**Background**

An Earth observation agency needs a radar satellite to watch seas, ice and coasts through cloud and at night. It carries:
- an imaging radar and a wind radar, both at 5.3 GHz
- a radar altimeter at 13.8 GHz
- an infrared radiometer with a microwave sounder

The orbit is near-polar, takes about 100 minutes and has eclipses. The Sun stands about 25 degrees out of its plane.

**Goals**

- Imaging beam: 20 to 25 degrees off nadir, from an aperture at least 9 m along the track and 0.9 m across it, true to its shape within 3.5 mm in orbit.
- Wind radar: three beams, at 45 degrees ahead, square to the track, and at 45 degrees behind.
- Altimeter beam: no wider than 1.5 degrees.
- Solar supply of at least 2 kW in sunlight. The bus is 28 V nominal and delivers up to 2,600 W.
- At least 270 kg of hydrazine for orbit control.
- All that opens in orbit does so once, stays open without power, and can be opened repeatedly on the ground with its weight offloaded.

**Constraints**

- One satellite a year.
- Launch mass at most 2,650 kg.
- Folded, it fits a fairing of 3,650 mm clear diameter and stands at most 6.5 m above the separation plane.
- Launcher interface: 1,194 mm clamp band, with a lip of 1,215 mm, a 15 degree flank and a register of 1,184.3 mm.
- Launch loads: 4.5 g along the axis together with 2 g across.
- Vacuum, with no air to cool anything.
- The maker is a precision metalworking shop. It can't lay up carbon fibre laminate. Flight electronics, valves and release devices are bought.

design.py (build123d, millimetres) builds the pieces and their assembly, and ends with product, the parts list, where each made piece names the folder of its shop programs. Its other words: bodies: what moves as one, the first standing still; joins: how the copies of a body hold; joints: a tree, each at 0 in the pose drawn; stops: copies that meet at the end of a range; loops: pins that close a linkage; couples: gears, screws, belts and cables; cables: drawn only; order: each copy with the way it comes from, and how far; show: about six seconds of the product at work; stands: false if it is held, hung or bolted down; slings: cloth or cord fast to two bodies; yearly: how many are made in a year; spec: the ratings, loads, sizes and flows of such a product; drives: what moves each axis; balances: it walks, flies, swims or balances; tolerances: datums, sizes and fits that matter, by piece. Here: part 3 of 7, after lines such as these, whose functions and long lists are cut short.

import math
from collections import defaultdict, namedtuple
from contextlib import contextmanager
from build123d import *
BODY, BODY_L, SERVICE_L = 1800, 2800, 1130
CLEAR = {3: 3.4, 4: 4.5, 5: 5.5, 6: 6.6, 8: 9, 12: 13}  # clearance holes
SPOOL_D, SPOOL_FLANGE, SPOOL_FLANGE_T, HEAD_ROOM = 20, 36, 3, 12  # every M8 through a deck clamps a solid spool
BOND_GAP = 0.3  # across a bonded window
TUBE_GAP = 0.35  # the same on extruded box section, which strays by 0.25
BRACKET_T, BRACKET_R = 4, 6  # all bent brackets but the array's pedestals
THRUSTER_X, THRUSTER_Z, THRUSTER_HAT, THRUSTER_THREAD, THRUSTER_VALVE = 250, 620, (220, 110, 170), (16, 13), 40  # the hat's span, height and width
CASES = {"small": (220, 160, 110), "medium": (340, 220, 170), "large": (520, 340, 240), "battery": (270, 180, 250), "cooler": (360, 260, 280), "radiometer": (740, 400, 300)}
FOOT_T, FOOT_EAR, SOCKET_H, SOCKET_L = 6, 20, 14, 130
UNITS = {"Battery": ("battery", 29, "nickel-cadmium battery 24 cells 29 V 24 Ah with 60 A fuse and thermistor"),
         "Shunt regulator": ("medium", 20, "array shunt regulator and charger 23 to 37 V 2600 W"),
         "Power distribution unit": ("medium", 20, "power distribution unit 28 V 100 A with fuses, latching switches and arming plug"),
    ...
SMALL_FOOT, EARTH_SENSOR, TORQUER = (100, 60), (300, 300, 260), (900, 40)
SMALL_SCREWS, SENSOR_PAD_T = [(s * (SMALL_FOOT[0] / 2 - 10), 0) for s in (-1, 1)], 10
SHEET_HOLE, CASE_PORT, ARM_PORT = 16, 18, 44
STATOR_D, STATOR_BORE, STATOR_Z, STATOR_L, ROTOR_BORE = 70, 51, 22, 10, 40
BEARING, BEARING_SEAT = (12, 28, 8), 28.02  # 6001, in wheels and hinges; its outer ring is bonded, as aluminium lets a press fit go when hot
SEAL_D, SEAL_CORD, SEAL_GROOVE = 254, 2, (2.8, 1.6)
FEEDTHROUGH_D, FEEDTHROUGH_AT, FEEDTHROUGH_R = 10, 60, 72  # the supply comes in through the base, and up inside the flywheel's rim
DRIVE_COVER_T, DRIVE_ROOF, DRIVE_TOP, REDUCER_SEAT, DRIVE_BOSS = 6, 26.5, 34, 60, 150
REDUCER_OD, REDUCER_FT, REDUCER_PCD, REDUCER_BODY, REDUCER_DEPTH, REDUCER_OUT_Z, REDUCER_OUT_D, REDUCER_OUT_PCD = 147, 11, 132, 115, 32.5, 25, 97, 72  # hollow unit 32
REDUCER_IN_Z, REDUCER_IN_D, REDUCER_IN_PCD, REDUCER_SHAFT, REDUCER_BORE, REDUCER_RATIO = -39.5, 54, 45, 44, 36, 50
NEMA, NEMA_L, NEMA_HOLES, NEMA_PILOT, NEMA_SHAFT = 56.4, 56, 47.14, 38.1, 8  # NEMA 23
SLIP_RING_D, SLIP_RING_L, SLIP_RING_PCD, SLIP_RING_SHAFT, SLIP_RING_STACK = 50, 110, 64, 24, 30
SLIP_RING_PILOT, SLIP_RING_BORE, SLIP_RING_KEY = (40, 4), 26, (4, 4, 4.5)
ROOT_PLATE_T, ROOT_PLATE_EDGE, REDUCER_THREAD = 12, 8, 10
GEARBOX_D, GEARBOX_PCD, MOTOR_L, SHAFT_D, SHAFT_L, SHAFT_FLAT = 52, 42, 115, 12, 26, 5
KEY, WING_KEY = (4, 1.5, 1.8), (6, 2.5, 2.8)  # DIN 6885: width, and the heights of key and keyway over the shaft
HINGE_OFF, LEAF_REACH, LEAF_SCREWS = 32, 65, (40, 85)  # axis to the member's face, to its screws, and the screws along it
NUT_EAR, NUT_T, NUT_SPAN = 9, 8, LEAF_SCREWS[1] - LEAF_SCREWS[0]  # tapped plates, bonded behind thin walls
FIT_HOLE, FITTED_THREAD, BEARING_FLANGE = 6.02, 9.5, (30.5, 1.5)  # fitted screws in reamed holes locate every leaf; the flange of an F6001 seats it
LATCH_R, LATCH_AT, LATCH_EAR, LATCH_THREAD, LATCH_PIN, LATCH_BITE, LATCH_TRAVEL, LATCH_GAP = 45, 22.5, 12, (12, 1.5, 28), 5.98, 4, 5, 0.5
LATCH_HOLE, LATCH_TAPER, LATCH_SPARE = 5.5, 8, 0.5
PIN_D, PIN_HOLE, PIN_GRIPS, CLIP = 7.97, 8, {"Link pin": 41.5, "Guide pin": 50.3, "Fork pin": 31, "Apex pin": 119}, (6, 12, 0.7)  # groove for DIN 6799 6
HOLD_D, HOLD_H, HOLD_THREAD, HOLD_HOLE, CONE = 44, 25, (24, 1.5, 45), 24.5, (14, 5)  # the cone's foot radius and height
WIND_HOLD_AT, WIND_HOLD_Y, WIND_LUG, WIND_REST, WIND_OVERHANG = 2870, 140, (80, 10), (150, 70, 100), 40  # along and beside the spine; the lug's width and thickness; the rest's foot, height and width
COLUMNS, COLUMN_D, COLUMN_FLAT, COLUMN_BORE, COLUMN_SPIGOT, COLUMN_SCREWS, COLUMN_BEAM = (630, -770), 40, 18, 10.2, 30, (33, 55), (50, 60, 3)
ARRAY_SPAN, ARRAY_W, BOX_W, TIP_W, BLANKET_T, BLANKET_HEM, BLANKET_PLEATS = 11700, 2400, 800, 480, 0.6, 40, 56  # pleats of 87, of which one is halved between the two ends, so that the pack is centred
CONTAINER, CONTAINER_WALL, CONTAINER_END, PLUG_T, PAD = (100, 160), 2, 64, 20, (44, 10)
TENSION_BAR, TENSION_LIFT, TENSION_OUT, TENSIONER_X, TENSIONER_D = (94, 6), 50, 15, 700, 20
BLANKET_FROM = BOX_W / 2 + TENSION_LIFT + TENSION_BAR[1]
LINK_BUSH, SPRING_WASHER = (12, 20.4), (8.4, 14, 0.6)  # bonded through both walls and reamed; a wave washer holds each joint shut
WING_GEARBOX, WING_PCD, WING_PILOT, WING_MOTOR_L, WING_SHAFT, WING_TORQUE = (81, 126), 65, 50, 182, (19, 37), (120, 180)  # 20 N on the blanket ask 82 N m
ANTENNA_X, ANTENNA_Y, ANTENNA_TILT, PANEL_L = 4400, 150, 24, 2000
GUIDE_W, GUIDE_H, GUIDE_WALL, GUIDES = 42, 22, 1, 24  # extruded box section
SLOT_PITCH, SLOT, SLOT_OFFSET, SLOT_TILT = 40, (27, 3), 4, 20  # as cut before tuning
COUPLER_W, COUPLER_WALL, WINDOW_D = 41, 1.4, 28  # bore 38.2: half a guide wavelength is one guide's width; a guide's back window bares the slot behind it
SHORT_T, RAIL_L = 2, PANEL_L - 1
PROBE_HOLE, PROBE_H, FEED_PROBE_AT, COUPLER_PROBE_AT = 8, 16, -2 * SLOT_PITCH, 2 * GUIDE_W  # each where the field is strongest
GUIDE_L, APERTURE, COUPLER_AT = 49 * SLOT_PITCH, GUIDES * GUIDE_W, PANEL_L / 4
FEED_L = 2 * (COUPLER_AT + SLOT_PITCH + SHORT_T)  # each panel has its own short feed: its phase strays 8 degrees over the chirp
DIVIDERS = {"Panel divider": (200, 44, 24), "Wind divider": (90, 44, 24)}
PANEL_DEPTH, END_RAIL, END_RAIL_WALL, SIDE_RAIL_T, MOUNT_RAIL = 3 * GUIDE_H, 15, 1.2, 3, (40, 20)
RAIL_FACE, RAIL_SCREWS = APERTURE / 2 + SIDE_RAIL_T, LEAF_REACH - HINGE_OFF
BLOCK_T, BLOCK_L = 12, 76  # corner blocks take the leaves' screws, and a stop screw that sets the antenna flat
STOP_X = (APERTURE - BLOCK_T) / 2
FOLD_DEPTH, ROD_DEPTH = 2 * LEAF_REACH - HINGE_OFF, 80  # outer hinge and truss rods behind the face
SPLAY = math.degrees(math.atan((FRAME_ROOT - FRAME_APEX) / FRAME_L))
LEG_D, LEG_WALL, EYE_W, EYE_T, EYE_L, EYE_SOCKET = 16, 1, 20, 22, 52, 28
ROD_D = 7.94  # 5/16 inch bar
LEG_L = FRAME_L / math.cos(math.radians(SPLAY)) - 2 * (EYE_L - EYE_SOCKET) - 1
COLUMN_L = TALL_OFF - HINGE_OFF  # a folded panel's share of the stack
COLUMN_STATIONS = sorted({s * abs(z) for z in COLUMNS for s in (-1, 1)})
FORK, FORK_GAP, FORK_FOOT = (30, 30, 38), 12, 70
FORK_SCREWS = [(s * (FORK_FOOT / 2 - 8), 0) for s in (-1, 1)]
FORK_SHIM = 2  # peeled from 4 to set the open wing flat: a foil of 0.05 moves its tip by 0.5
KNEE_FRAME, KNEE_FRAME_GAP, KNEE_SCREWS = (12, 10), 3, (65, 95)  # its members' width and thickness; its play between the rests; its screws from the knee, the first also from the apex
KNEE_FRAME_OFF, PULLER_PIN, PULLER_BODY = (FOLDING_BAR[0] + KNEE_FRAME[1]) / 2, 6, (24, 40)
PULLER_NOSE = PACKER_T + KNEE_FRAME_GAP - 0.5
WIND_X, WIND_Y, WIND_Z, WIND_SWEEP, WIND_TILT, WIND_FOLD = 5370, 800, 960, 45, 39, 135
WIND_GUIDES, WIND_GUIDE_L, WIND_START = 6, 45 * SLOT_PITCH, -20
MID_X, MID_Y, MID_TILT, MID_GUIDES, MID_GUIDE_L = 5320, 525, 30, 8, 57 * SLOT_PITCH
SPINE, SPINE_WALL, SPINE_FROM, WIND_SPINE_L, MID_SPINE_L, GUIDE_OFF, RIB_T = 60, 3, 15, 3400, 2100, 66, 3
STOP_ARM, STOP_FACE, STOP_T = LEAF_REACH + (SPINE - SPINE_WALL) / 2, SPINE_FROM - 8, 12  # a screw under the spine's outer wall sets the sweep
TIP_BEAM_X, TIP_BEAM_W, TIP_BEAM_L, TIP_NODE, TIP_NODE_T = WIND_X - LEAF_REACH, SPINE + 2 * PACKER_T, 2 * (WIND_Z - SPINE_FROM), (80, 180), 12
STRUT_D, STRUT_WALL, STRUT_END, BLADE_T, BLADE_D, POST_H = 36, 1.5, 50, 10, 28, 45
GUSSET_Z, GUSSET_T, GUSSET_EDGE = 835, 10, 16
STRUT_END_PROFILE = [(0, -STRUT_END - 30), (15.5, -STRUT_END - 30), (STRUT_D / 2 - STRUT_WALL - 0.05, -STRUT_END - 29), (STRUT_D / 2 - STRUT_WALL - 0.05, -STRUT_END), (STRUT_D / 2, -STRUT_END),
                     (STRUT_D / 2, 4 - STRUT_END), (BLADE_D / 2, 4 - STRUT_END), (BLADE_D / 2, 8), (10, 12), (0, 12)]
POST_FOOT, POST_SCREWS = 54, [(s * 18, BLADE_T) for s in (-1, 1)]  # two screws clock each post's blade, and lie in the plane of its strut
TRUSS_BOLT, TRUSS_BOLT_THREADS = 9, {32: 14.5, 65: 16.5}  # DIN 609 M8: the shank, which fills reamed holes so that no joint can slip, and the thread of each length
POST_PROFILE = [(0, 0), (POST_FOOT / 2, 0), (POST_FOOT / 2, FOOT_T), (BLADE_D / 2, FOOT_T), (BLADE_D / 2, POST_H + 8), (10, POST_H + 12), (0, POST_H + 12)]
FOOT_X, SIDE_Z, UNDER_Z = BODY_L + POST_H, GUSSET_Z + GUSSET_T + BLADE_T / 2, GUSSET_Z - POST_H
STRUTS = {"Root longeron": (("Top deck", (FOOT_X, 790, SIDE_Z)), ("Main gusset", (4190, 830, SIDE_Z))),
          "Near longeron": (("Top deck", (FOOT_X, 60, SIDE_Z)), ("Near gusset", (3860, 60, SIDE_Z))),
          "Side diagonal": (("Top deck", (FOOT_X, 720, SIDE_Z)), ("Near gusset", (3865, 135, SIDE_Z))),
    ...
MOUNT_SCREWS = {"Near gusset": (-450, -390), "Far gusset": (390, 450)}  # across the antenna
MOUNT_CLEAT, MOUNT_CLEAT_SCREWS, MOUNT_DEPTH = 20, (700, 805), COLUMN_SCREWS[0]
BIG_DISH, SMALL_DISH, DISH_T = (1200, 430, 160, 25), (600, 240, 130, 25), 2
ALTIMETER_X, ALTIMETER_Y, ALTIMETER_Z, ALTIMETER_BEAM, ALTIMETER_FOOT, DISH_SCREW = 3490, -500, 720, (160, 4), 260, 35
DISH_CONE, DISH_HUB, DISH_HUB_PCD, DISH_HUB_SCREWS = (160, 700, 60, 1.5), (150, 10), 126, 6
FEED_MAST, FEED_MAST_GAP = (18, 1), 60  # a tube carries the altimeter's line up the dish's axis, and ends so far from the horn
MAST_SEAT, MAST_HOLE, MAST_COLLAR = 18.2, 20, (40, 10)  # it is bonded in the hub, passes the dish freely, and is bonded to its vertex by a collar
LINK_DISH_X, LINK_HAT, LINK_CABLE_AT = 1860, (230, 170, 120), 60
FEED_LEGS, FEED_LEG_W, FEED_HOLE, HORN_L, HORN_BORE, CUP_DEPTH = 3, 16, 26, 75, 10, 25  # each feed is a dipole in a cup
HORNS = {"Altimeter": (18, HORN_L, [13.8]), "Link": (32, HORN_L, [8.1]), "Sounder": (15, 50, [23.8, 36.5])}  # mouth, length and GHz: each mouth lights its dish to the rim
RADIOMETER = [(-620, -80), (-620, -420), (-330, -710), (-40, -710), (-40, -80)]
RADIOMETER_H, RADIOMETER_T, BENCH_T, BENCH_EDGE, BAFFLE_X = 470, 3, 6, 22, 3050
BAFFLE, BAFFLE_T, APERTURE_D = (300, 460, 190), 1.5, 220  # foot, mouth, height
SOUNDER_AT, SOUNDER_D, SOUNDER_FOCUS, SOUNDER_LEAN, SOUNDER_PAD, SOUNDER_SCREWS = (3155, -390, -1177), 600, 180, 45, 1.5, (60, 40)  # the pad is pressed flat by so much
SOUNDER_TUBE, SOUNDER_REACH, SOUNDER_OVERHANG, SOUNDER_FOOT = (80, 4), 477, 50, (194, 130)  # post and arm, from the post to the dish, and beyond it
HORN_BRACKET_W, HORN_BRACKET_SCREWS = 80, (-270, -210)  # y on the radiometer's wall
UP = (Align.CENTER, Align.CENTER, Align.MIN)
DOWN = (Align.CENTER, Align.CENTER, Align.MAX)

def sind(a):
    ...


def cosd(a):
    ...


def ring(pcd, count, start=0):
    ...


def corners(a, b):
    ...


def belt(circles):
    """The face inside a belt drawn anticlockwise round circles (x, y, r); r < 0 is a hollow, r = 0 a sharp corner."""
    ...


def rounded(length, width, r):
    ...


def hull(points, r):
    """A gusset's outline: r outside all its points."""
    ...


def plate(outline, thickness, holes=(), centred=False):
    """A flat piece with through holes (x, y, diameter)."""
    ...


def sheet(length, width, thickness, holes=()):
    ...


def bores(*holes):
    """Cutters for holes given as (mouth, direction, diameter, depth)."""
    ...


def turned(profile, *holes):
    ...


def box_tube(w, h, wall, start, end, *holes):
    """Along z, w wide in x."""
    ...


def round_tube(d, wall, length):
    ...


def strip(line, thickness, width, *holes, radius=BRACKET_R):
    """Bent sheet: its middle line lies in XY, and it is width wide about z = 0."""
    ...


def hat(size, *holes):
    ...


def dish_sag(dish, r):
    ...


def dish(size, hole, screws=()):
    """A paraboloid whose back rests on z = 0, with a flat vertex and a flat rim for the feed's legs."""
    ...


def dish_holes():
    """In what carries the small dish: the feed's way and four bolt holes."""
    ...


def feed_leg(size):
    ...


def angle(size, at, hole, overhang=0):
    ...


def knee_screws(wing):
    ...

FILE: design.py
def knee_frame(wing):
    """x along the short bar from the knee, y across the antenna."""
    (w, t), (first, second, foot), half = KNEE_FRAME, knee_screws(wing), RAIL_FACE - KNEE_FRAME_GAP
    side = [(foot + w / 2 - 2, half - 2, 2), (foot - w / 2 + 2, half - 2, 2), (first - 8, 8, 2)]
    with BuildPart() as part:
        with BuildSketch(Plane.XY.offset(-t / 2)):
            outline = belt([*side, *[(x, -y, r) for x, y, r in side[::-1]]])
            add(outline)
            with BuildSketch(mode=Mode.PRIVATE) as window:
                add(Face(outline.outer_wire().offset_2d(-w)))
                split(bisect_by=Plane.YZ.offset(second + w))
                fillet(window.vertices(), w / 2)
            add(window.sketch, mode=Mode.SUBTRACT)
            with Locations(*[(x, 0) for x in (first, second, foot)]):
                Circle(CLEAR[5] / 2, mode=Mode.SUBTRACT)
        extrude(amount=t)
        add(bores(*[((foot, s * half, 0), (0, -s, 0), PULLER_PIN, 10) for s in (-1, 1)]), mode=Mode.SUBTRACT)
    return part.part


def make_upper_knee_frame():
    return knee_frame("upper")


def make_lower_knee_frame():
    return knee_frame("lower")


# ---------------------------------------------------------------- waveguides and antennas

def radiating_slots(length):
    """(across, along, tilt): shunt slots every half guide wavelength, on alternate sides."""
    count = round(length / SLOT_PITCH)
    return [(SLOT_OFFSET * (-1) ** k, (k - (count - 1) / 2) * SLOT_PITCH, 0) for k in range(count)]

def coupling_slots(count, mirrored=False):
    """Series slots of alternate tilt; fed by a slot in their middle, the two halves are mirrored."""
    return [(0, (k - (count - 1) / 2) * GUIDE_W, SLOT_TILT * (-1) ** (k + (mirrored and 2 * k >= count))) for k in range(count)]


# Length, width, slots in the front wall, round holes (along, diameter) in the back wall
FEED_SLOTS = [(0, s * COUPLER_AT, SLOT_TILT) for s in (-1, 1)]
WAVEGUIDES = {"Radiating guide": (GUIDE_L, GUIDE_W, radiating_slots(GUIDE_L), [(s * COUPLER_AT, WINDOW_D) for s in (-1, 1)]),
              "Coupling guide": (APERTURE + GUIDE_W, COUPLER_W, coupling_slots(GUIDES, True), [(0, WINDOW_D)]),
              "Feed guide": (FEED_L, GUIDE_W, FEED_SLOTS, [(FEED_PROBE_AT, PROBE_HOLE)]),
              "Wind guide": (WIND_GUIDE_L, GUIDE_W, radiating_slots(WIND_GUIDE_L), [(SLOT_PITCH / 2, WINDOW_D)]),
              "Wind coupler": ((WIND_GUIDES + 1) * GUIDE_W, COUPLER_W, coupling_slots(WIND_GUIDES), [(COUPLER_PROBE_AT, PROBE_HOLE)]),
              "Mid guide": (MID_GUIDE_L, GUIDE_W, radiating_slots(MID_GUIDE_L), [(SLOT_PITCH / 2, WINDOW_D)]),
              "Mid coupler": ((MID_GUIDES + 1) * GUIDE_W, COUPLER_W, coupling_slots(MID_GUIDES), [(COUPLER_PROBE_AT, PROBE_HOLE)])}


def waveguide(name, wall=GUIDE_WALL):
    """Along x, its front wall up."""
    length, width, front, back = WAVEGUIDES[name]
    with BuildPart() as part:
        with BuildSketch(Plane.YZ):
            Rectangle(width, GUIDE_H)
            Rectangle(width - 2 * wall, GUIDE_H - 2 * wall, mode=Mode.SUBTRACT)
        extrude(amount=length / 2, both=True)
        with BuildSketch():
            with Locations(*[Location((along, across), tilt) for across, along, tilt in front]):
                SlotOverall(*SLOT)
        extrude(amount=GUIDE_H, mode=Mode.SUBTRACT)
        if back:
            add(bores(*[((along, 0, 0), (0, 0, -1), d, GUIDE_H) for along, d in back]), mode=Mode.SUBTRACT)
    return part.part


def make_radiating_guide():
    return waveguide("Radiating guide")


def make_coupling_guide():
    return waveguide("Coupling guide", COUPLER_WALL)


def make_feed_guide():
    return waveguide("Feed guide")


def make_wind_guide():
    return waveguide("Wind guide")


def make_wind_coupler():
    return waveguide("Wind coupler", COUPLER_WALL)


def make_mid_guide():
    return waveguide("Mid guide")


def make_mid_coupler():
    return waveguide("Mid coupler", COUPLER_WALL)


def make_cross_rail():
    return box_tube(GUIDE_W, GUIDE_H, GUIDE_WALL, -APERTURE / 2, APERTURE / 2)


def make_end_rail():
    """Shorts the radiating guides' ends; the stop screws pass through its holes."""
    return box_tube(END_RAIL, PANEL_DEPTH, END_RAIL_WALL, -APERTURE / 2, APERTURE / 2, *[((-END_RAIL / 2, RAIL_SCREWS - PANEL_DEPTH / 2, s * STOP_X), (1, 0, 0), CLEAR[4], END_RAIL) for s in (-1, 1)])


def make_side_rail():
    """x along the panel, y back from its face. The coupling guides pass through it; the lugs of two panels meet when they are folded."""
    half, lug = RAIL_L / 2, FOLD_DEPTH - ROD_DEPTH
    with BuildSketch() as outline:
        add(belt([(-half, 0, 0), (half, 0, 0), (half, PANEL_DEPTH, 0), (45, PANEL_DEPTH + 10, -10), (0, ROD_DEPTH, lug), (-45, PANEL_DEPTH + 10, -10), (-half, PANEL_DEPTH, 0)]))
        with Locations(*[(s * COUPLER_AT, 1.5 * GUIDE_H) for s in (-1, 1)]):
            Rectangle(COUPLER_W + BOND_GAP, GUIDE_H + BOND_GAP, mode=Mode.SUBTRACT)
    lightening = [(s * x, 42, 26) for s in (-1, 1) for x in (*range(100, 450, 50), 570)]
    screws = [(x, y, CLEAR[5]) for x in COLUMN_STATIONS for y in COLUMN_SCREWS] + [(s * x, MOUNT_DEPTH, CLEAR[6]) for s in (-1, 1) for x in MOUNT_CLEAT_SCREWS]
    return plate(outline.sketch, SIDE_RAIL_T, [(0, ROD_DEPTH, PIN_HOLE), *lightening, *screws, *[(s * (PANEL_L / 2 - x), RAIL_SCREWS, FIT_HOLE) for s in (-1, 1) for x in LEAF_SCREWS]], centred=True)


def make_corner_block():
    """x = 0 is the panel's end; the block lies against the end rail."""
    start = (PANEL_L - GUIDE_L) / 2
    with BuildPart() as part:
        add(plate(Pos(start + BLOCK_L / 2, 0) * rounded(BLOCK_L, 2 * NUT_EAR, 2), BLOCK_T, [(x, 0, 5) for x in LEAF_SCREWS], centred=True))
        add(bores(((start, 0, 0), (1, 0, 0), 4, 12.5)), mode=Mode.SUBTRACT)
    return part.part


def column_profile(base):
    """A cone on top, and below a cup, or on the base a spigot. The tapped end takes the tie's retractor or its cutter."""
    (foot, rise), r, bore, tap = CONE, COLUMN_D / 2, COLUMN_BORE / 2, 6
    if base:
        back = COLUMN_L / 2 - PANEL_DEPTH
        end = back - COLUMN_BEAM[1]
        return [(tap, end), (COLUMN_SPIGOT / 2 - 1, end), (COLUMN_SPIGOT / 2 - 0.1, end + 1), (COLUMN_SPIGOT / 2 - 0.1, back), (r, back), (r, COLUMN_L), (foot, COLUMN_L), (foot - rise, COLUMN_L + rise),
                (bore, COLUMN_L + rise), (bore, end + 16), (tap, end + 16)]
    return [(foot, 0), (r, 0), (r, COLUMN_L), (foot, COLUMN_L), (foot - rise, COLUMN_L + rise), (tap, COLUMN_L + rise), (tap, COLUMN_L + rise - 16), (bore, COLUMN_L + rise - 16), (bore, foot - bore)]


def column(base):
    """Its flat lies on a side rail, toward -y."""
    depths = [COLUMN_L / 2 - y if base else y + COLUMN_L - FOLD_DEPTH for y in COLUMN_SCREWS]
    with BuildPart() as part:
        add(turned(column_profile(base), *[((0, -COLUMN_FLAT, z), (0, 1, 0), 5, 10) for z in depths]))
        with Locations((0, -COLUMN_FLAT, 0)):
            Box(COLUMN_D, COLUMN_D, 4 * COLUMN_L, align=(Align.CENTER, Align.MAX, Align.CENTER), mode=Mode.SUBTRACT)
    return part.part


def make_stack_column():
    return column(False)


def make_base_column():
    return column(True)


def make_column_beam():
    width, depth, wall = COLUMN_BEAM
    at = RAIL_FACE + COLUMN_FLAT
    return box_tube(width, depth, wall, -at - width / 2, at + width / 2, *[((0, -depth / 2, s * at), (0, 1, 0), COLUMN_SPIGOT, depth) for s in (-1, 1)])


def make_feed_short():
    return sheet(*[size - 2 * GUIDE_WALL - BOND_GAP for size in (GUIDE_W, GUIDE_H)], SHORT_T)


def make_mount_rail():
    """x across the panel, y back from the guides, on which it lies."""
    depth, width = MOUNT_RAIL
    with BuildPart() as part:
        Box(APERTURE, depth, width, align=(Align.CENTER, Align.MIN, Align.CENTER))
        with Locations(*[(x, MOUNT_DEPTH - GUIDE_H) for row in MOUNT_SCREWS.values() for x in row]):
            Hole(TRUSS_BOLT / 2)
    return part.part


def make_mount_cleat():
    """x across the panel and y along it, both from its middle."""
    t, side, end, bolts, columns = MOUNT_CLEAT, APERTURE / 2, GUSSET_Z - MOUNT_RAIL[1], MOUNT_SCREWS["Far gusset"], [abs(z) for z in COLUMNS]
    left, low = min(bolts) - t, min(columns) - t
    with BuildPart() as part:
        add(plate(belt([(side - 2, end - 2, 2), (left + 2, end - 2, 2), (left + 2, end - t + 2, 2), (side - t - 6, end - t - 6, -6), (side - t + 2, low + 2, 2), (side - 2, low + 2, 2)]), t, centred=True))
        add(bores(*[((x, end, 0), (0, -1, 0), TRUSS_BOLT, t) for x in bolts]), mode=Mode.SUBTRACT)
        add(bores(*[((side, y, 0), (-1, 0, 0), d, t) for d, spots in ((CLEAR[5], columns), (6, MOUNT_CLEAT_SCREWS)) for y in spots]), mode=Mode.SUBTRACT)
    return part.part


def make_frame_eye():
    """The pin lies along x; the leg leaves along y, leaning toward +x by the splay."""
    along, across = Vector(sind(SPLAY), cosd(SPLAY)), Vector(cosd(SPLAY), -sind(SPLAY))
    with BuildPart() as part:
        with BuildSketch(Plane.XY.offset(-EYE_T / 2)):
            mouth = [along * at + across * s * (EYE_T / 2 - 2) for at, s in ((EYE_L - EYE_SOCKET - 2, 1), (EYE_L - 2, 1), (EYE_L - 2, -1))]
            add(belt([(2 - EYE_W / 2, -9, 2), (EYE_W / 2 - 2, -9, 2), (EYE_W / 2 + 6, 5, -6), *[(p.X, p.Y, 2) for p in mouth], (2 - EYE_W / 2, 3, 2)]))
        extrude(amount=EYE_T)
        add(bores(((-EYE_W, 0, 0), (1, 0, 0), PIN_HOLE, 2 * EYE_W), (along * EYE_L, -along, LEG_D + 0.1, EYE_SOCKET)), mode=Mode.SUBTRACT)
    return part.part


def make_frame_leg():
    return round_tube(LEG_D, LEG_WALL, LEG_L)


def make_frame_rod():
    with BuildPart() as part:
        Cylinder(ROD_D / 2, 2 * RAIL_FACE + 4)
    return part.part


def make_bar_fork():
    """Stands on z = 0; the pin lies along x."""
    w, t, pin = FORK
    with BuildPart() as part:
        with BuildSketch(Plane.XZ):
            add(belt([(-FORK_FOOT / 2, 0, 0), (FORK_FOOT / 2, 0, 0), (FORK_FOOT / 2, 10, 0), (w / 2 + 5, 15, -5), (w / 2, pin + 12, 0), (FORK_GAP / 2, pin + 12, 0), (0, 18, -FORK_GAP / 2),
                      (-FORK_GAP / 2, pin + 12, 0), (-w / 2, pin + 12, 0), (-w / 2 - 5, 15, -5), (-FORK_FOOT / 2, 10, 0)]))
        extrude(amount=t / 2, both=True)
        add(bores(((-w / 2, 0, pin), (1, 0, 0), PIN_HOLE, w), *[((x, y, 0), (0, 0, 1), CLEAR[6], 10) for x, y in FORK_SCREWS]), mode=Mode.SUBTRACT)
    return part.part


def spine(start, end, *spots, width=SPINE, holes=()):
    return box_tube(SPINE, width, SPINE_WALL, start, end, *holes, *[((0, s * width / 2, z), (0, -s, 0), FIT_HOLE, SPINE_WALL) for z in spots for s in (-1, 1)])


def make_wind_spine():
    return spine(SPINE_FROM, SPINE_FROM + WIND_SPINE_L, *LEAF_SCREWS, holes=[((-SPINE / 2, 0, WIND_HOLD_AT + s * NUT_SPAN / 2), (1, 0, 0), CLEAR[5], SPINE_WALL) for s in (-1, 1)])


def make_wind_lug():
    width, thickness = WIND_LUG
    outline = belt([(6 - width / 2, 6 - SPINE / 2, 6), (width / 2 - 6, 6 - SPINE / 2, 6), (0, WIND_HOLD_Y, HOLD_D / 2 + 6)])
    return plate(outline, thickness, [(0, WIND_HOLD_Y, HOLD_HOLE), *[(x, y, CLEAR[5]) for x, y in ring(NUT_SPAN, 2)]], centred=True)


def make_wind_rest():
    return angle(WIND_REST, WIND_Y + WIND_HOLD_Y - BODY / 2, HOLD_HOLE, WIND_OVERHANG)


def make_mid_spine():
    return spine(-MID_SPINE_L / 2, MID_SPINE_L / 2)


def make_tip_beam():
    return spine(-TIP_BEAM_L / 2, TIP_BEAM_L / 2, *[s * (WIND_Z - z) for s in (-1, 1) for z in LEAF_SCREWS], width=TIP_BEAM_W)


def stop_seat():
    """In the plane of the swing, from the hinge's axis: the stop's face, the spine's direction, and the way across it."""
    along, aside = Vector(cosd(WIND_SWEEP), sind(WIND_SWEEP)), Vector(sind(WIND_SWEEP), -cosd(WIND_SWEEP))
    return along * STOP_FACE + aside * STOP_ARM, along, aside


def make_wind_stop():
    face, along, aside = stop_seat()
    foot, nose = SPINE / 2 - LEAF_REACH, [face + aside * NUT_EAR - along * 60, face + aside * NUT_EAR, face - aside * NUT_EAR]
    with BuildPart() as part:
        add(plate(belt([(foot, -20, 0), (foot, -110, 0), *[(p.X, p.Y, 0) for p in nose]]), STOP_T, centred=True))
        add(bores((face, -along, 6, 19)), mode=Mode.SUBTRACT)
    return part.part


def antenna_rib(guides, tilt):
    """The guides lie on its edge at +y; the spine passes through, turned by the beam's tilt."""
    half = guides * GUIDE_W / 2
    with BuildSketch() as outline:
        add(belt([(0, 0, 54), (half - 4, GUIDE_OFF - 12, 4), (half, GUIDE_OFF, 0), (-half, GUIDE_OFF, 0), (4 - half, GUIDE_OFF - 12, 4)]))
        Rectangle(SPINE + TUBE_GAP, SPINE + TUBE_GAP, rotation=tilt, mode=Mode.SUBTRACT)
    return plate(outline.sketch, RIB_T, centred=True)


def make_wind_rib():
    return antenna_rib(WIND_GUIDES, WIND_TILT)


def make_mid_rib():
    return antenna_rib(MID_GUIDES, MID_TILT)


def make_wind_short():
    return sheet(WIND_GUIDES * GUIDE_W, GUIDE_H, SHORT_T)


def make_mid_short():
    return sheet(MID_GUIDES * GUIDE_W, GUIDE_H, SHORT_T)


def make_coupler_short():
    return sheet(COUPLER_W, GUIDE_H, SHORT_T)


# ---------------------------------------------------------------- support truss

def bladed(profile, start, hole_z, hole, *holes):
    with BuildPart() as part:
        add(turned(profile, ((0, -BLADE_D, hole_z), (0, 1, 0), hole, 2 * BLADE_D), *holes))
        with Locations(*[(0, s * (BLADE_T + BLADE_D) / 2, start) for s in (-1, 1)]):
            Box(2 * BLADE_D, BLADE_D, 100, align=UP, mode=Mode.SUBTRACT)
    return part.part


def make_strut_end():
    return bladed(STRUT_END_PROFILE, 4 - STRUT_END, 0, TRUSS_BOLT)


def make_truss_post():
    return bladed(POST_PROFILE, 15, POST_H, TRUSS_BOLT, *[((x, y, 0), (0, 0, 1), CLEAR[6], FOOT_T) for x, y in POST_SCREWS])


def strut_length(name):
    return (2 * UNDER_Z if name == "Batten" else math.dist(STRUTS[name][0][1], STRUTS[name][1][1])) - 2 * STRUT_END


def strut(name):
    return round_tube(STRUT_D, STRUT_WALL, strut_length(name))


def make_root_longeron():
    return strut("Root longeron")


def make_near_longeron():
    return strut("Near longeron")


def make_side_diagonal():
    return strut("Side diagonal")


def make_near_stay():
    return strut("Near stay")


def make_far_stay():
    return strut("Far stay")


def make_outer_stay():
    return strut("Outer stay")


def make_tip_longeron():
    return strut("Tip longeron")


def make_tip_diagonal():
    return strut("Tip diagonal")


def make_tip_stay():
    return strut("Tip stay")


def make_root_brace():
    return strut("Root brace")


def make_antenna_brace():
    return strut("Antenna brace")


def make_tip_brace():
    return strut("Tip brace")


def make_batten():
    return strut("Batten")


def gusset(name, *windows):
    """In the craft's own x and y; windows (x, y, length, width) take the tubes that pass through."""
    spots = [(x, y) for x, y, d, _ in HOLES[name]] + [(x + a, y + b) for x, y, w, h in windows for a, b in corners(w, h)]
    with BuildSketch() as outline:
        add(hull(spots, GUSSET_EDGE))
        for x, y, w, h in windows:
            with Locations((x, y)):
                Rectangle(w + TUBE_GAP, h + TUBE_GAP, mode=Mode.SUBTRACT)
        if name in MOUNT_SCREWS:  # trimmed clear of the antenna's guides and side rail
            with Locations(Location((ANTENNA_X, ANTENNA_Y), ANTENNA_TILT)):
                with Locations((0, GUIDE_H + 0.5)):
                    Rectangle(2 * APERTURE, 200, align=(Align.CENTER, Align.MAX), mode=Mode.SUBTRACT)
                with Locations(*[(s * (APERTURE / 2 + 49), 0) for s in (-1, 1)]):
                    RectangleRounded(100, 2 * PANEL_DEPTH + 10, 5, mode=Mode.SUBTRACT)
    return plate(outline.sketch, GUSSET_T, [(x, y, d) for x, y, d, _ in sorted(HOLES[name])])


def make_main_gusset():
    return gusset("Main gusset")


def make_near_gusset():
    return gusset("Near gusset")


def make_far_gusset():
    return gusset("Far gusset")


def make_tip_gusset():
    return gusset("Tip gusset", (TIP_BEAM_X, WIND_Y, SPINE, TIP_BEAM_W), (MID_X, MID_Y, SPINE, SPINE))


def make_tip_node():
    return plate(RectangleRounded(*TIP_NODE, 10), TIP_NODE_T, [(x, y, d) for x, y, d, _ in sorted(HOLES["Tip node"])])


# ---------------------------------------------------------------- instruments

def make_altimeter_dish():
    return dish(BIG_DISH, MAST_HOLE)


def cone_line():
    """The dish cone's inside, in the dish's frame: the corner of its flat, and its rim. It is tangent to the dish's back, with room for the glue."""
    flat, touch, band, _ = DISH_CONE
    slope, z = touch / (4 * BIG_DISH[1]), dish_sag(BIG_DISH, touch / 2) - BOND_GAP
    return [(r, z + slope * (r - touch / 2)) for r in (flat / 2, (touch + band) / 2)]


def hub_holes(d, bore=SHEET_HOLE):
    return [(0, 0, bore), *[(x, y, d) for x, y in ring(DISH_HUB_PCD, DISH_HUB_SCREWS)]]


def make_dish_cone():
    (corner, floor), rim = cone_line()
    t, flare = DISH_CONE[3], math.atan2(rim[1] - floor, rim[0] - corner)
    bend = (corner - 10 * math.tan(flare / 2), floor + 10)
    with BuildPart() as part:
        with BuildSketch(Plane.XZ):
            add(belt([(0, floor - t, 0), (*bend, 10 + t), (rim[0] + t * math.sin(flare), rim[1] - t * math.cos(flare), 0), (*rim, 0), (*bend, -10), (0, floor, 0)]))
        revolve(axis=Axis.Z)
        add(bores(*[((x, y, floor), (0, 0, -1), d, t) for x, y, d in hub_holes(CLEAR[6])]), mode=Mode.SUBTRACT)
    return part.part


def make_dish_hub():
    return plate(Face(Wire.make_circle(DISH_HUB[0] / 2)), DISH_HUB[1], hub_holes(6, MAST_SEAT))


def mast_length():
    return BIG_DISH[1] - FEED_MAST_GAP - cone_line()[0][1]


def make_feed_mast():
    return round_tube(*FEED_MAST, mast_length())


def make_mast_collar():
    return plate(Face(Wire.make_circle(MAST_COLLAR[0] / 2)), MAST_COLLAR[1], [(0, 0, MAST_SEAT)])


def make_small_dish():
    return dish(SMALL_DISH, SHEET_HOLE, corners(2 * DISH_SCREW, 2 * DISH_SCREW))


def make_altimeter_feed_leg():
    return feed_leg(BIG_DISH)


def make_small_feed_leg():
    return feed_leg(SMALL_DISH)


def horn_profile(name):
    mouth, length, _ = HORNS[name]
    r, bore = mouth / 2, HORN_BORE / 2
    return [(bore, 0), (35, 0), (35, -12), (r + 3, -12), (r + 3, -length), (r, -length), (r, CUP_DEPTH - length), (bore, CUP_DEPTH - length)]


def horn(name):
    return turned(horn_profile(name), *[((x, y, 0), (0, 0, -1), 5, 9) for x, y in ring(2 * FEED_HOLE, FEED_LEGS)])


def make_altimeter_horn():
    return horn("Altimeter")


def make_link_horn():
    return horn("Link")


def make_sounder_horn():
    return horn("Sounder")


def make_altimeter_beam():
    side, wall = ALTIMETER_BEAM
    at = ALTIMETER_X - BODY_L
    holes = [((-side / 2, y, at + z), (1, 0, 0), d, wall) for z, y, d in hub_holes(CLEAR[6])]
    access = [((side / 2, y, at + z), (-1, 0, 0), HEAD_ROOM, wall) for z, y in ring(DISH_HUB_PCD, DISH_HUB_SCREWS)]
    return box_tube(side, side, wall, GUSSET_T, at + side / 2, *holes, *access)


def make_altimeter_foot():
    return plate(RectangleRounded(ALTIMETER_FOOT, ALTIMETER_FOOT, 20), GUSSET_T, [(0, 0, 100), *[(x, y, CLEAR[6]) for x, y in corners(ALTIMETER_FOOT - 40, ALTIMETER_FOOT - 40)]])


def make_dish_bracket():
    return hat(LINK_HAT, *[((x, LINK_HAT[1], z), (0, -1, 0), d, BRACKET_T) for x, z, d in dish_holes()])


def radiometer_screws():
    ys, zs = zip(*RADIOMETER)
    return [(min(ys) + 40, max(zs) - 40), (min(ys) + 40, RADIOMETER[1][1]), (max(ys) - 40, min(zs) + 40), (max(ys) - 40, max(zs) - 40)]


def make_radiometer_bench():
    return plate(hull(RADIOMETER, BENCH_EDGE), BENCH_T, [(x, y, d) for x, y, d, _ in sorted(HOLES["Radiometer bench"])])


def lid_seats():
    """A nut plate lies against the middle of each square wall."""
    sides = [(Vector(a), Vector(b)) for a, b in zip(RADIOMETER, RADIOMETER[1:] + RADIOMETER[:1]) if a[0] == b[0] or a[1] == b[1]]
    return [Location(Plane((a + b) / 2, x_dir=b - a, z_dir=(0, 0, 1))) * Pos(0, RADIOMETER_T / 2 + NUT_EAR) for a, b in sides]


def make_radiometer_lid():
    spots = [(seat * Pos(s * NUT_SPAN / 2, 0)).position for seat in lid_seats() for s in (-1, 1)]
    return plate(hull(RADIOMETER, RADIOMETER_T), RADIOMETER_T, [(p.X, p.Y, CLEAR[5]) for p in spots])


def baffle_seats():
    """The middle of the nadir and the forward face, and their outward normals."""
    pairs = [(Vector(a), Vector(b)) for a, b in zip(RADIOMETER, RADIOMETER[1:3])]
    return [((a + b) / 2, (b - a).normalized().cross(Vector(0, 0, 1))) for a, b in pairs]


def radiometer_lines():
    """Front and rear wall; the rear one stands between the ends of the front one."""
    a, b, c, d, e = RADIOMETER
    t = RADIOMETER_T / 2
    return [(a[0], a[1] + t), b, c, (d[0] + t, d[1])], [(d[0], d[1] + t), e, (a[0] + t, a[1])]


def make_radiometer_front():
    at = lambda x: Vector(0, 0, x - BODY_L - BENCH_T - RADIOMETER_H / 2)
    bolted = [(at(SOUNDER_AT[0] + s * 25) + Vector(y, RADIOMETER[2][1] - RADIOMETER_T / 2), (0, 1, 0), CLEAR[5], RADIOMETER_T) for y in HORN_BRACKET_SCREWS for s in (-1, 1)]
    return strip(radiometer_lines()[0], RADIOMETER_T, RADIOMETER_H, *bolted, *[(p + at(BAFFLE_X) - n * RADIOMETER_T, n, APERTURE_D, 2 * RADIOMETER_T) for p, n in baffle_seats()])


def make_radiometer_rear():
    return strip(radiometer_lines()[1], RADIOMETER_T, RADIOMETER_H)


def make_baffle():
    foot, mouth, height = BAFFLE
    t, flare = BAFFLE_T, math.atan2((mouth - foot) / 2, height)
    lip = (mouth / 2 + t * math.cos(flare), height + t - t * math.sin(flare))
    with BuildPart() as part:
        with BuildSketch(Plane.XZ):
            add(belt([(APERTURE_D / 2, 0, 0), (foot / 2 - 10, t + 10, 10 + t), (*lip, 0), (mouth / 2, height + t, 0), (foot / 2 - 10, t + 10, -10), (APERTURE_D / 2, t, 0)]))
        revolve(axis=Axis.Z)
    return part.part


def sounder_bowl(t):
    """The room inside the paraboloid, grown by t. The dish's back rests on z = 0, and +x points away from the horn."""
    f, axis, out = SOUNDER_FOCUS, Vector(sind(SOUNDER_LEAN), 0, cosd(SOUNDER_LEAN)), Vector(cosd(SOUNDER_LEAN), 0, -sind(SOUNDER_LEAN))
    vertex = Vector(0, 0, DISH_T - SOUNDER_PAD) - out * 2 * f - axis * f
    with BuildPart() as part:
        with BuildSketch(Plane(vertex, x_dir=-out, z_dir=axis.cross(out))):
            with BuildLine():
                curve = Spline([(2 * f * sind(a) / cosd(a) + t * sind(a), f * (sind(a) / cosd(a)) ** 2 - t * cosd(a)) for a in range(0, 69, 4)])
                Polyline(curve @ 1, (0, (curve @ 1).Y), curve @ 0)
            make_face()
        revolve(axis=Axis(vertex, axis))
        split(bisect_by=Plane.XY.offset(DISH_T - t))
    return part.part


def make_sounder_dish():
    with BuildPart() as part:
        Cylinder(SOUNDER_D / 2, SOUNDER_D / 3, align=UP)
        add(sounder_bowl(DISH_T), mode=Mode.INTERSECT)
        add(sounder_bowl(0), mode=Mode.SUBTRACT)
        with Locations(*corners(*SOUNDER_SCREWS)):
            Hole(CLEAR[6] / 2)
    return part.part


def make_sounder_post():
    side, wall = SOUNDER_TUBE
    return box_tube(side, side, wall, GUSSET_T, SOUNDER_AT[0] - BODY_L + side / 2)


def make_sounder_foot():
    length, width = SOUNDER_FOOT
    return plate(RectangleRounded(length, width, 15), GUSSET_T, [(0, 0, 40), *[(x, y, CLEAR[6]) for x, y in corners(length - 40, width - 40)]])


def horn_bracket_line():
    """In y and z of the top deck: from the radiometer's wall out to the horn's back."""
    wall, back = RADIOMETER[2][1] - (RADIOMETER_T + BRACKET_T) / 2, SOUNDER_AT[2] + 2 * SOUNDER_FOCUS + HORNS["Sounder"][1] + BRACKET_T / 2
    first, last = HORN_BRACKET_SCREWS
    return [(last + 15, wall), (first - 30, wall), (first - 30, back), (SOUNDER_AT[1] - 22, back)]


def make_horn_bracket():
    line = horn_bracket_line()
    holes = [(SOUNDER_AT[1] + y, line[-1][1], x, d) for y, x, d in [(0, 0, SHEET_HOLE), *[(*p, CLEAR[5]) for p in ring(2 * FEED_HOLE, FEED_LEGS)]]]
    holes += [(y, line[0][1], s * 25, CLEAR[5]) for y in HORN_BRACKET_SCREWS for s in (-1, 1)]
    return strip(line, BRACKET_T, HORN_BRACKET_W, *[((y, z - BRACKET_T / 2, x), (0, 1, 0), d, BRACKET_T) for y, z, x, d in holes])


def make_sounder_arm():
    side, wall = SOUNDER_TUBE
    return box_tube(side, side, wall, -SOUNDER_REACH - side / 2, SOUNDER_OVERHANG, *[((side / 2, y, z), (-1, 0, 0), CLEAR[6], wall) for z, y in corners(*SOUNDER_SCREWS)])


# ---------------------------------------------------------------- bought parts

def make_screw(d, length):
    """ISO 4762."""
    head, key = {3: (5.5, 2.5), 4: (7, 3), 5: (8.5, 4), 6: (10, 5), 8: (13, 6)}[d]
    with BuildPart() as part:
        Cylinder(head / 2, d, align=UP)
        Cylinder(d / 2, length, align=DOWN)
        with BuildSketch(Plane.XY.offset(d)):
            RegularPolygon(key / 2, 6, major_radius=False)
        extrude(amount=-0.55 * d, mode=Mode.SUBTRACT)
    return part.part


def make_fitted_screw(shank):
    with BuildPart() as part:
        add(turned([(0, -shank - FITTED_THREAD), (2.5, -shank - FITTED_THREAD), (2.5, -shank), (3, -shank), (3, 0), (5, 0), (5, 4.5), (0, 4.5)]))
        with BuildSketch(Plane.XY.offset(4.5)):
            RegularPolygon(1.5, 6, major_radius=False)
        extrude(amount=-2.5, mode=Mode.SUBTRACT)
    return part.part


def make_fitted_bolt(length):
    """DIN 609 M8."""
    r, shank = TRUSS_BOLT / 2, length - TRUSS_BOLT_THREADS[length]
    with BuildPart() as part:
        add(turned([(0, -length), (4, -length), (4, -shank), (r, 1 - shank), (r, 0), (0, 0)]))
        with BuildSketch():
            RegularPolygon(6.5, 6, major_radius=False)
        extrude(amount=5.3)
    return part.part


def make_set_screw(d, length):
    """ISO 4026."""
    with BuildPart() as part:
        Cylinder(d / 2, length, align=DOWN)
        with BuildSketch():
            RegularPolygon(d / 4, 6, major_radius=False)
        extrude(amount=-0.6 * d, mode=Mode.SUBTRACT)
    return part.part


def washer(bore, outside, height):
    return turned([(bore / 2, 0), (outside / 2, 0), (outside / 2, height), (bore / 2, height)])


def make_inner_ring():
    return washer(BEARING[0], 17.1, BEARING[2])


def make_outer_ring():
    return washer(17.7, BEARING[1], BEARING[2])

def make_hinge_bearing_outer_ring():
    (_, d, width), (flange, t) = BEARING, BEARING_FLANGE
    return turned([(8.85, 0), (flange / 2, 0), (flange / 2, t), (d / 2, t), (d / 2, width - 0.4), (d / 2 - 0.4, width), (8.85, width)])


def make_spring_washer():
    return washer(*SPRING_WASHER)


def make_wave_washer():
    return washer(12.2, 17, 0.6)


def make_spindle_nut():
    """ISO 4032 M10."""
    return plate(RegularPolygon(8, 6, major_radius=False), 8.4, [(0, 0, 10)])


def make_thruster_nut():
    """ISO 4035 M16 x 1."""
    return plate(RegularPolygon(12, 6, major_radius=False), 8, [(0, 0, THRUSTER_THREAD[0])])


def make_hold_down_nut():
    """ISO 4035 M24 x 1.5."""
    return plate(RegularPolygon(18, 6, major_radius=False), 12, [(0, 0, HOLD_THREAD[0])])


def hold_down(*face, key=0):
    """A collar above z = 0, a threaded body below. key: the depth of the way to its bolt's head, from the back."""
    d, _, length = HOLD_THREAD
    back = [(0, key - length), (7, key - length), (7, -length)] if key else [(0, -length)]
    return turned([*back, (d / 2, -length), (d / 2, 0), (HOLD_D / 2, 0), (HOLD_D / 2, HOLD_H), (CONE[0], HOLD_H), *face])


def make_separation_nut():
    foot, rise = CONE
    return hold_down((foot - rise, HOLD_H + rise), (4, HOLD_H + rise), (4, 10), (0, 10))


def make_bolt_catcher():
    """With the released bolt drawn back into it."""
    foot, rise = CONE
    return hold_down((foot - rise - 1, HOLD_H - rise - 1), (4, HOLD_H - rise - 1), (4, HOLD_H - rise - 3), (0, HOLD_H - rise - 3), key=10)


def tie_end(d, length):
    return turned([(2.5, -12), (6, -12), (6, 0), (d / 2, 0), (d / 2, length), (0, length), (0, 10), (2.5, 10)])


def make_tie_cutter():
    return tie_end(28, 35)


def make_tie_retractor():
    return tie_end(36, 30)


def make_pin_puller():
    """z = 0 is its shoulder; its pin is drawn back."""
    (d, length), thread, r = PULLER_BODY, LATCH_THREAD[0] / 2, PULLER_PIN / 2
    return turned([(0, -length), (d / 2, -length), (d / 2, 0), (thread, 0), (thread, PULLER_NOSE), (r, PULLER_NOSE), (r, PULLER_NOSE - 1), (0, PULLER_NOSE - 1)])


def make_fork_shim():
    return sheet(FORK_FOOT, FORK[1], FORK_SHIM, [(x, y, CLEAR[6]) for x, y in FORK_SCREWS])


def make_latch():
    """z = 0 is its nose."""
    (d, _, length), bore = LATCH_THREAD, LATCH_PIN / 2 + 0.03
    with BuildPart() as part:
        with BuildSketch(Plane.XY.offset(-length)):
            RegularPolygon(7, 6, major_radius=False)
        extrude(amount=-16)
        Cylinder(d / 2, length, align=DOWN)
        Hole(bore)
        with Locations((0, 0, LATCH_SPARE - 15)):  # room for the collar; the spring isn't drawn
            Cylinder(4.6, 4 + LATCH_TRAVEL + LATCH_SPARE, align=DOWN, mode=Mode.SUBTRACT)
    return part.part


def make_latch_pin():
    """Bevelled toward +x, so that the ear pushes it back, and tapered toward -x, where it locks; the knob frees it on the ground."""
    r, top, knob, slope = LATCH_PIN / 2, LATCH_GAP + LATCH_BITE, -LATCH_THREAD[2] - 16.2 - LATCH_SPARE, math.tan(math.radians(LATCH_TAPER))
    tip, low = LATCH_HOLE / 2 - LATCH_BITE * slope, -0.3 - LATCH_SPARE
    with BuildPart() as part:
        add(turned([(0, knob - 8), (7, knob - 8), (7, knob), (r, knob), (r, -19), (4.5, -19), (4.5, -15), (r, -15), (r, top - (r - tip) / slope), (tip, top), (0, top)]))
        with BuildSketch(Plane.XZ):
            Polygon((r + 0.4, low), (r + 0.4, top), (0.5 - tip, top), align=None)
        extrude(amount=r + 1, both=True, mode=Mode.SUBTRACT)
        with Locations(*[(0, s * (tip + r), low) for s in (-1, 1)]):  # its sides are relieved, so that only the flank bears
            Box(2 * r, 2 * r, top - low, align=UP, mode=Mode.SUBTRACT)
    return part.part


def make_tensioner():
    """z = 0 is the back of the container's wall, which the barrel reaches through."""
    r, end = TENSIONER_D / 2, CONTAINER[1] - 0.5
    floor = end - 24.5 - TENSION_OUT - TENSION_LIFT
    return turned([(0, -3), (r + 5, -3), (r + 5, 0), (r, 0), (r, end), (4.05, end), (4.05, end - 20), (7, end - 20), (7, floor), (0, floor)])


def make_tensioner_rod():
    """In the tensioner's frame, drawn out by the bar's lift."""
    bar, piston = CONTAINER[1] + TENSION_LIFT, CONTAINER[1] - 20.5 - TENSION_OUT
    return turned([(0, piston - 4), (6.9, piston - 4), (6.9, piston), (4, piston), (4, bar), (3, bar), (3, bar + TENSION_BAR[1] - 0.5), (0, bar + TENSION_BAR[1] - 0.5)])


def divider(name):
    with BuildPart() as part:
        Box(*DIVIDERS[name], align=UP)
    return part.part


def make_panel_divider():
    return divider("Panel divider")


def make_wind_divider():
    return divider("Wind divider")


def make_lock_nut(d):
    """ISO 7040."""
    flats, body, collar, height = {5: (8, 4.7, 7.5, 6.2), 6: (10, 5.2, 9.4, 7), 8: (13, 6.8, 12.2, 9.2)}[d]
    with BuildPart() as part:
        with BuildSketch():
            RegularPolygon(flats / 2, 6, major_radius=False)
        extrude(amount=body)
        Cylinder(collar / 2, height, align=UP)
        Hole(d / 2)
    return part.part


def make_dowel():
    with BuildPart() as part:
        Cylinder(3, 16, align=UP)
    return part.part


def make_clip():
    with BuildPart() as part:
        add(washer(*CLIP))
        Box(CLIP[1], 0.85 * CLIP[0], CLIP[2], align=(Align.MIN, Align.CENTER, Align.MIN), mode=Mode.SUBTRACT)
    return part.part


def make_wheel_seal():
    with BuildPart() as part:
        Torus(SEAL_D / 2, SEAL_CORD / 2)
    return part.part


def make_wheel_stator():
    with BuildPart() as part:
        add(washer(STATOR_BORE, STATOR_D, STATOR_L))
        with Locations((0, 0, -5)):  # end windings
            add(washer(STATOR_BORE + 2.6, STATOR_D - 4, STATOR_L + 10))
        with PolarLocations(STATOR_BORE / 2, 18):
            Box(2.4, 1.2, STATOR_L, align=UP, mode=Mode.SUBTRACT)
    return part.part


def make_wheel_rotor():
    return washer(ROTOR_BORE, STATOR_BORE - 1.2, STATOR_L + 4)


def make_wheel_socket():
    r = FEEDTHROUGH_D / 2 - 0.05
    return turned([(0, -10), (r, -10), (r, 0), (7, 0), (7, 3), (5.5, 3), (5.5, 14), (0, 14)])


def make_hinge_motor():
    with BuildPart() as part:
        Cylinder(GEARBOX_D / 2, 60, align=DOWN)  # planetary stages
        Cylinder(21, MOTOR_L, align=DOWN)  # stepper, detent brake and end switch
        Cylinder(BEARING_SEAT / 2 - 0.02, 2, align=UP)
        add(bores(((0, 0, 2), (0, 0, -1), SHAFT_D + 0.1, 22), *[((x, y, 0), (0, 0, -1), 4, 10) for x, y in ring(GEARBOX_PCD, 4, 45)]), mode=Mode.SUBTRACT)
    return part.part


def keyed_shaft(d, start, end, key_from, key=KEY):
    """With its key, toward +x."""
    with BuildPart() as part:
        with Locations((0, 0, start)):
            Cylinder(d / 2, end - start, align=UP)
        with Locations((0, 0, key_from)):
            Box(d / 2 + key[1], key[0] - 0.04, end - key_from, align=(Align.MIN, Align.CENTER, Align.MIN))
    return part.part


def make_hinge_motor_shaft():
    return keyed_shaft(SHAFT_D, -19.8, SHAFT_L, 6)


def make_wing_motor():
    with BuildPart() as part:
        Cylinder(WING_GEARBOX[0] / 2, WING_GEARBOX[1], align=DOWN)  # planetary stages
        Box(NEMA, NEMA, WING_MOTOR_L, align=DOWN)  # stepper, detent brake and end switch
        Cylinder(WING_PILOT / 2, 5, align=UP)
        add(bores(((0, 0, 5), (0, 0, -1), WING_SHAFT[0] + 0.1, 30), *[((x, y, 0), (0, 0, -1), 6, 12) for x, y in ring(WING_PCD, 4, 45)]), mode=Mode.SUBTRACT)
    return part.part


def make_wing_motor_shaft():
    return keyed_shaft(WING_SHAFT[0], -24.8, WING_SHAFT[1], 12, WING_KEY)


def make_stepper():
    with BuildPart() as part:
        Box(NEMA, NEMA, NEMA_L, align=DOWN)
        chamfer(part.edges().filter_by(Axis.Z), 4)
        with Locations(*[(x, y, -5) for x, y in corners(NEMA, NEMA)]):  # room for the screws
            Box(19, 19, NEMA_L, align=DOWN, mode=Mode.SUBTRACT)
        Cylinder(NEMA_PILOT / 2, 1.6, align=UP)
        add(bores(((0, 0, 1.6), (0, 0, -1), NEMA_SHAFT + 0.2, 5.6), *[((x, y, 0), (0, 0, -1), 5.1, 5) for x, y in corners(NEMA_HOLES, NEMA_HOLES)]), mode=Mode.SUBTRACT)
    return part.part


def make_stepper_shaft():
    with BuildPart() as part:
        with Locations((0, 0, -3.8)):
            Cylinder(NEMA_SHAFT / 2, 24.8, align=UP)
        with Locations((0, 3.5, 6)):  # flat for the set screw
            Box(NEMA_SHAFT, NEMA_SHAFT, 21, align=(Align.CENTER, Align.MIN, Align.MIN), mode=Mode.SUBTRACT)
    return part.part


def make_reducer_housing():
    body, bore, cup = REDUCER_BODY / 2, REDUCER_SHAFT / 2 + 0.45, REDUCER_OUT_D / 2 + 0.45
    return turned([(bore, -REDUCER_DEPTH), (body, -REDUCER_DEPTH), (body, 0), (REDUCER_OD / 2, 0), (REDUCER_OD / 2, REDUCER_FT), (body, REDUCER_FT), (body, REDUCER_OUT_Z - 1), (cup, REDUCER_OUT_Z - 1), (cup, 2), (bore, 2)],
                  *[((x, y, 0), (0, 0, 1), CLEAR[5], REDUCER_FT) for x, y in ring(REDUCER_PCD, 12)])


def make_reducer_output():
    bore, rim = REDUCER_SHAFT / 2 + 0.45, REDUCER_OUT_D / 2
    return turned([(bore, 2.3), (rim, 2.3), (rim, REDUCER_OUT_Z), (bore, REDUCER_OUT_Z)], *[((x, y, REDUCER_OUT_Z), (0, 0, -1), 5, REDUCER_THREAD) for x, y in ring(REDUCER_OUT_PCD, 12)])


def make_reducer_input():
    bore, shaft, neck = REDUCER_BORE / 2, REDUCER_SHAFT / 2, -REDUCER_DEPTH - 0.4
    return turned([(bore, REDUCER_IN_Z), (REDUCER_IN_D / 2 - 0.8, REDUCER_IN_Z), (REDUCER_IN_D / 2, REDUCER_IN_Z + 0.8), (REDUCER_IN_D / 2, neck), (shaft, neck), (shaft, REDUCER_OUT_Z + 1), (bore, REDUCER_OUT_Z + 1)],
                  *[((x, y, REDUCER_IN_Z), (0, 0, 1), 4, 4.5) for x, y in ring(REDUCER_IN_PCD, 6)])


def make_slip_ring():
    bore, stack, (pilot, rise) = SLIP_RING_SHAFT / 2 + 0.1, SLIP_RING_STACK / 2 + 0.1, SLIP_RING_PILOT
    return turned([(0, -SLIP_RING_L), (SLIP_RING_D / 2, -SLIP_RING_L), (SLIP_RING_D / 2, -5), (38, -5), (38, 0), (pilot / 2, 0), (pilot / 2, rise - 0.5), (pilot / 2 - 0.5, rise), (bore, rise),
                   (bore, -10), (stack, -10), (stack, 10 - SLIP_RING_L), (0, 10 - SLIP_RING_L)], *[((x, y, 0), (0, 0, -1), CLEAR[4], 5) for x, y in ring(SLIP_RING_PCD, 3)])


def make_slip_ring_rotor():
    plate_at = REDUCER_SEAT + REDUCER_OUT_Z
    with BuildPart() as part:
        add(keyed_shaft(SLIP_RING_SHAFT, -20, plate_at + ROOT_PLATE_T + 3, plate_at + 3, SLIP_RING_KEY))
        with Locations((0, 0, -SLIP_RING_L / 2)):  # the stack of rings
            Cylinder(SLIP_RING_STACK / 2, SLIP_RING_L - 20.4)
    return part.part


def make_blanket():
    """Cells on reinforced polyimide, creased between the pleats. One hem is turned up and one down, so that both halves of the pack are equally thick; a leader passes between each pair of pads."""
    length = ARRAY_SPAN / 2 - TIP_W - BLANKET_FROM
    pleat = (length - 2 * PAD[1]) / BLANKET_PLEATS
    with BuildPart() as part:
        Box(ARRAY_W, length, BLANKET_T, align=(Align.CENTER, Align.MIN, Align.MIN))
        with Locations((0, BLANKET_T / 2), (0, length - BLANKET_T / 2, BLANKET_T - BLANKET_HEM)):
            Box(ARRAY_W, BLANKET_T, BLANKET_HEM, align=UP)
        with Locations(*[(0, PAD[1] + pleat * k) for k in (0, *[k + 0.5 for k in range(BLANKET_PLEATS)], BLANKET_PLEATS)]):
            Box(ARRAY_W, 4, BLANKET_T, mode=Mode.SUBTRACT)
    return part.part


def unit_screws(case):
    length, width, _ = CASES[case]
    return corners(length + FOOT_EAR, width - 30)


def make_unit(name):
    """A case on its foot plate, with an inlet and an outlet socket on top."""
    case = UNITS[name][0]
    length, width, height = CASES[case]
    with BuildPart() as part:
        add(sheet(length + 2 * FOOT_EAR, width, FOOT_T, [(x, y, CLEAR[6]) for x, y in unit_screws(case)]))
        Box(length, width, height, align=UP)
        if case not in ("cooler", "radiometer"):
            with Locations(*[(s * length / 4, 0, height) for s in (-1, 1)]):
                Box(24, SOCKET_L, SOCKET_H, align=UP)
    return part.part


def footed(profile):
    """A small round unit on a foot for two screws."""
    length, width = SMALL_FOOT
    with BuildPart() as part:
        add(plate(belt([(s * (length - width) / 2, 0, width / 2) for s in (-1, 1)]), FOOT_T, [(x, y, CLEAR[6]) for x, y in SMALL_SCREWS]))
        add(turned([(0, FOOT_T), *profile]))
    return part.part


def make_s_band_antenna():
    return footed([(29, FOOT_T), (29, 60), (14, 200), (0, 200)])


def make_x_band_antenna():
    return footed([(22, FOOT_T), (22, 70), (30, 110), (26, 110), (14, 70), (0, 70)])


def make_ranging_antenna():
    return footed([(14, FOOT_T), (14, 130), (29, 140), (29, 170), (0, 185)])
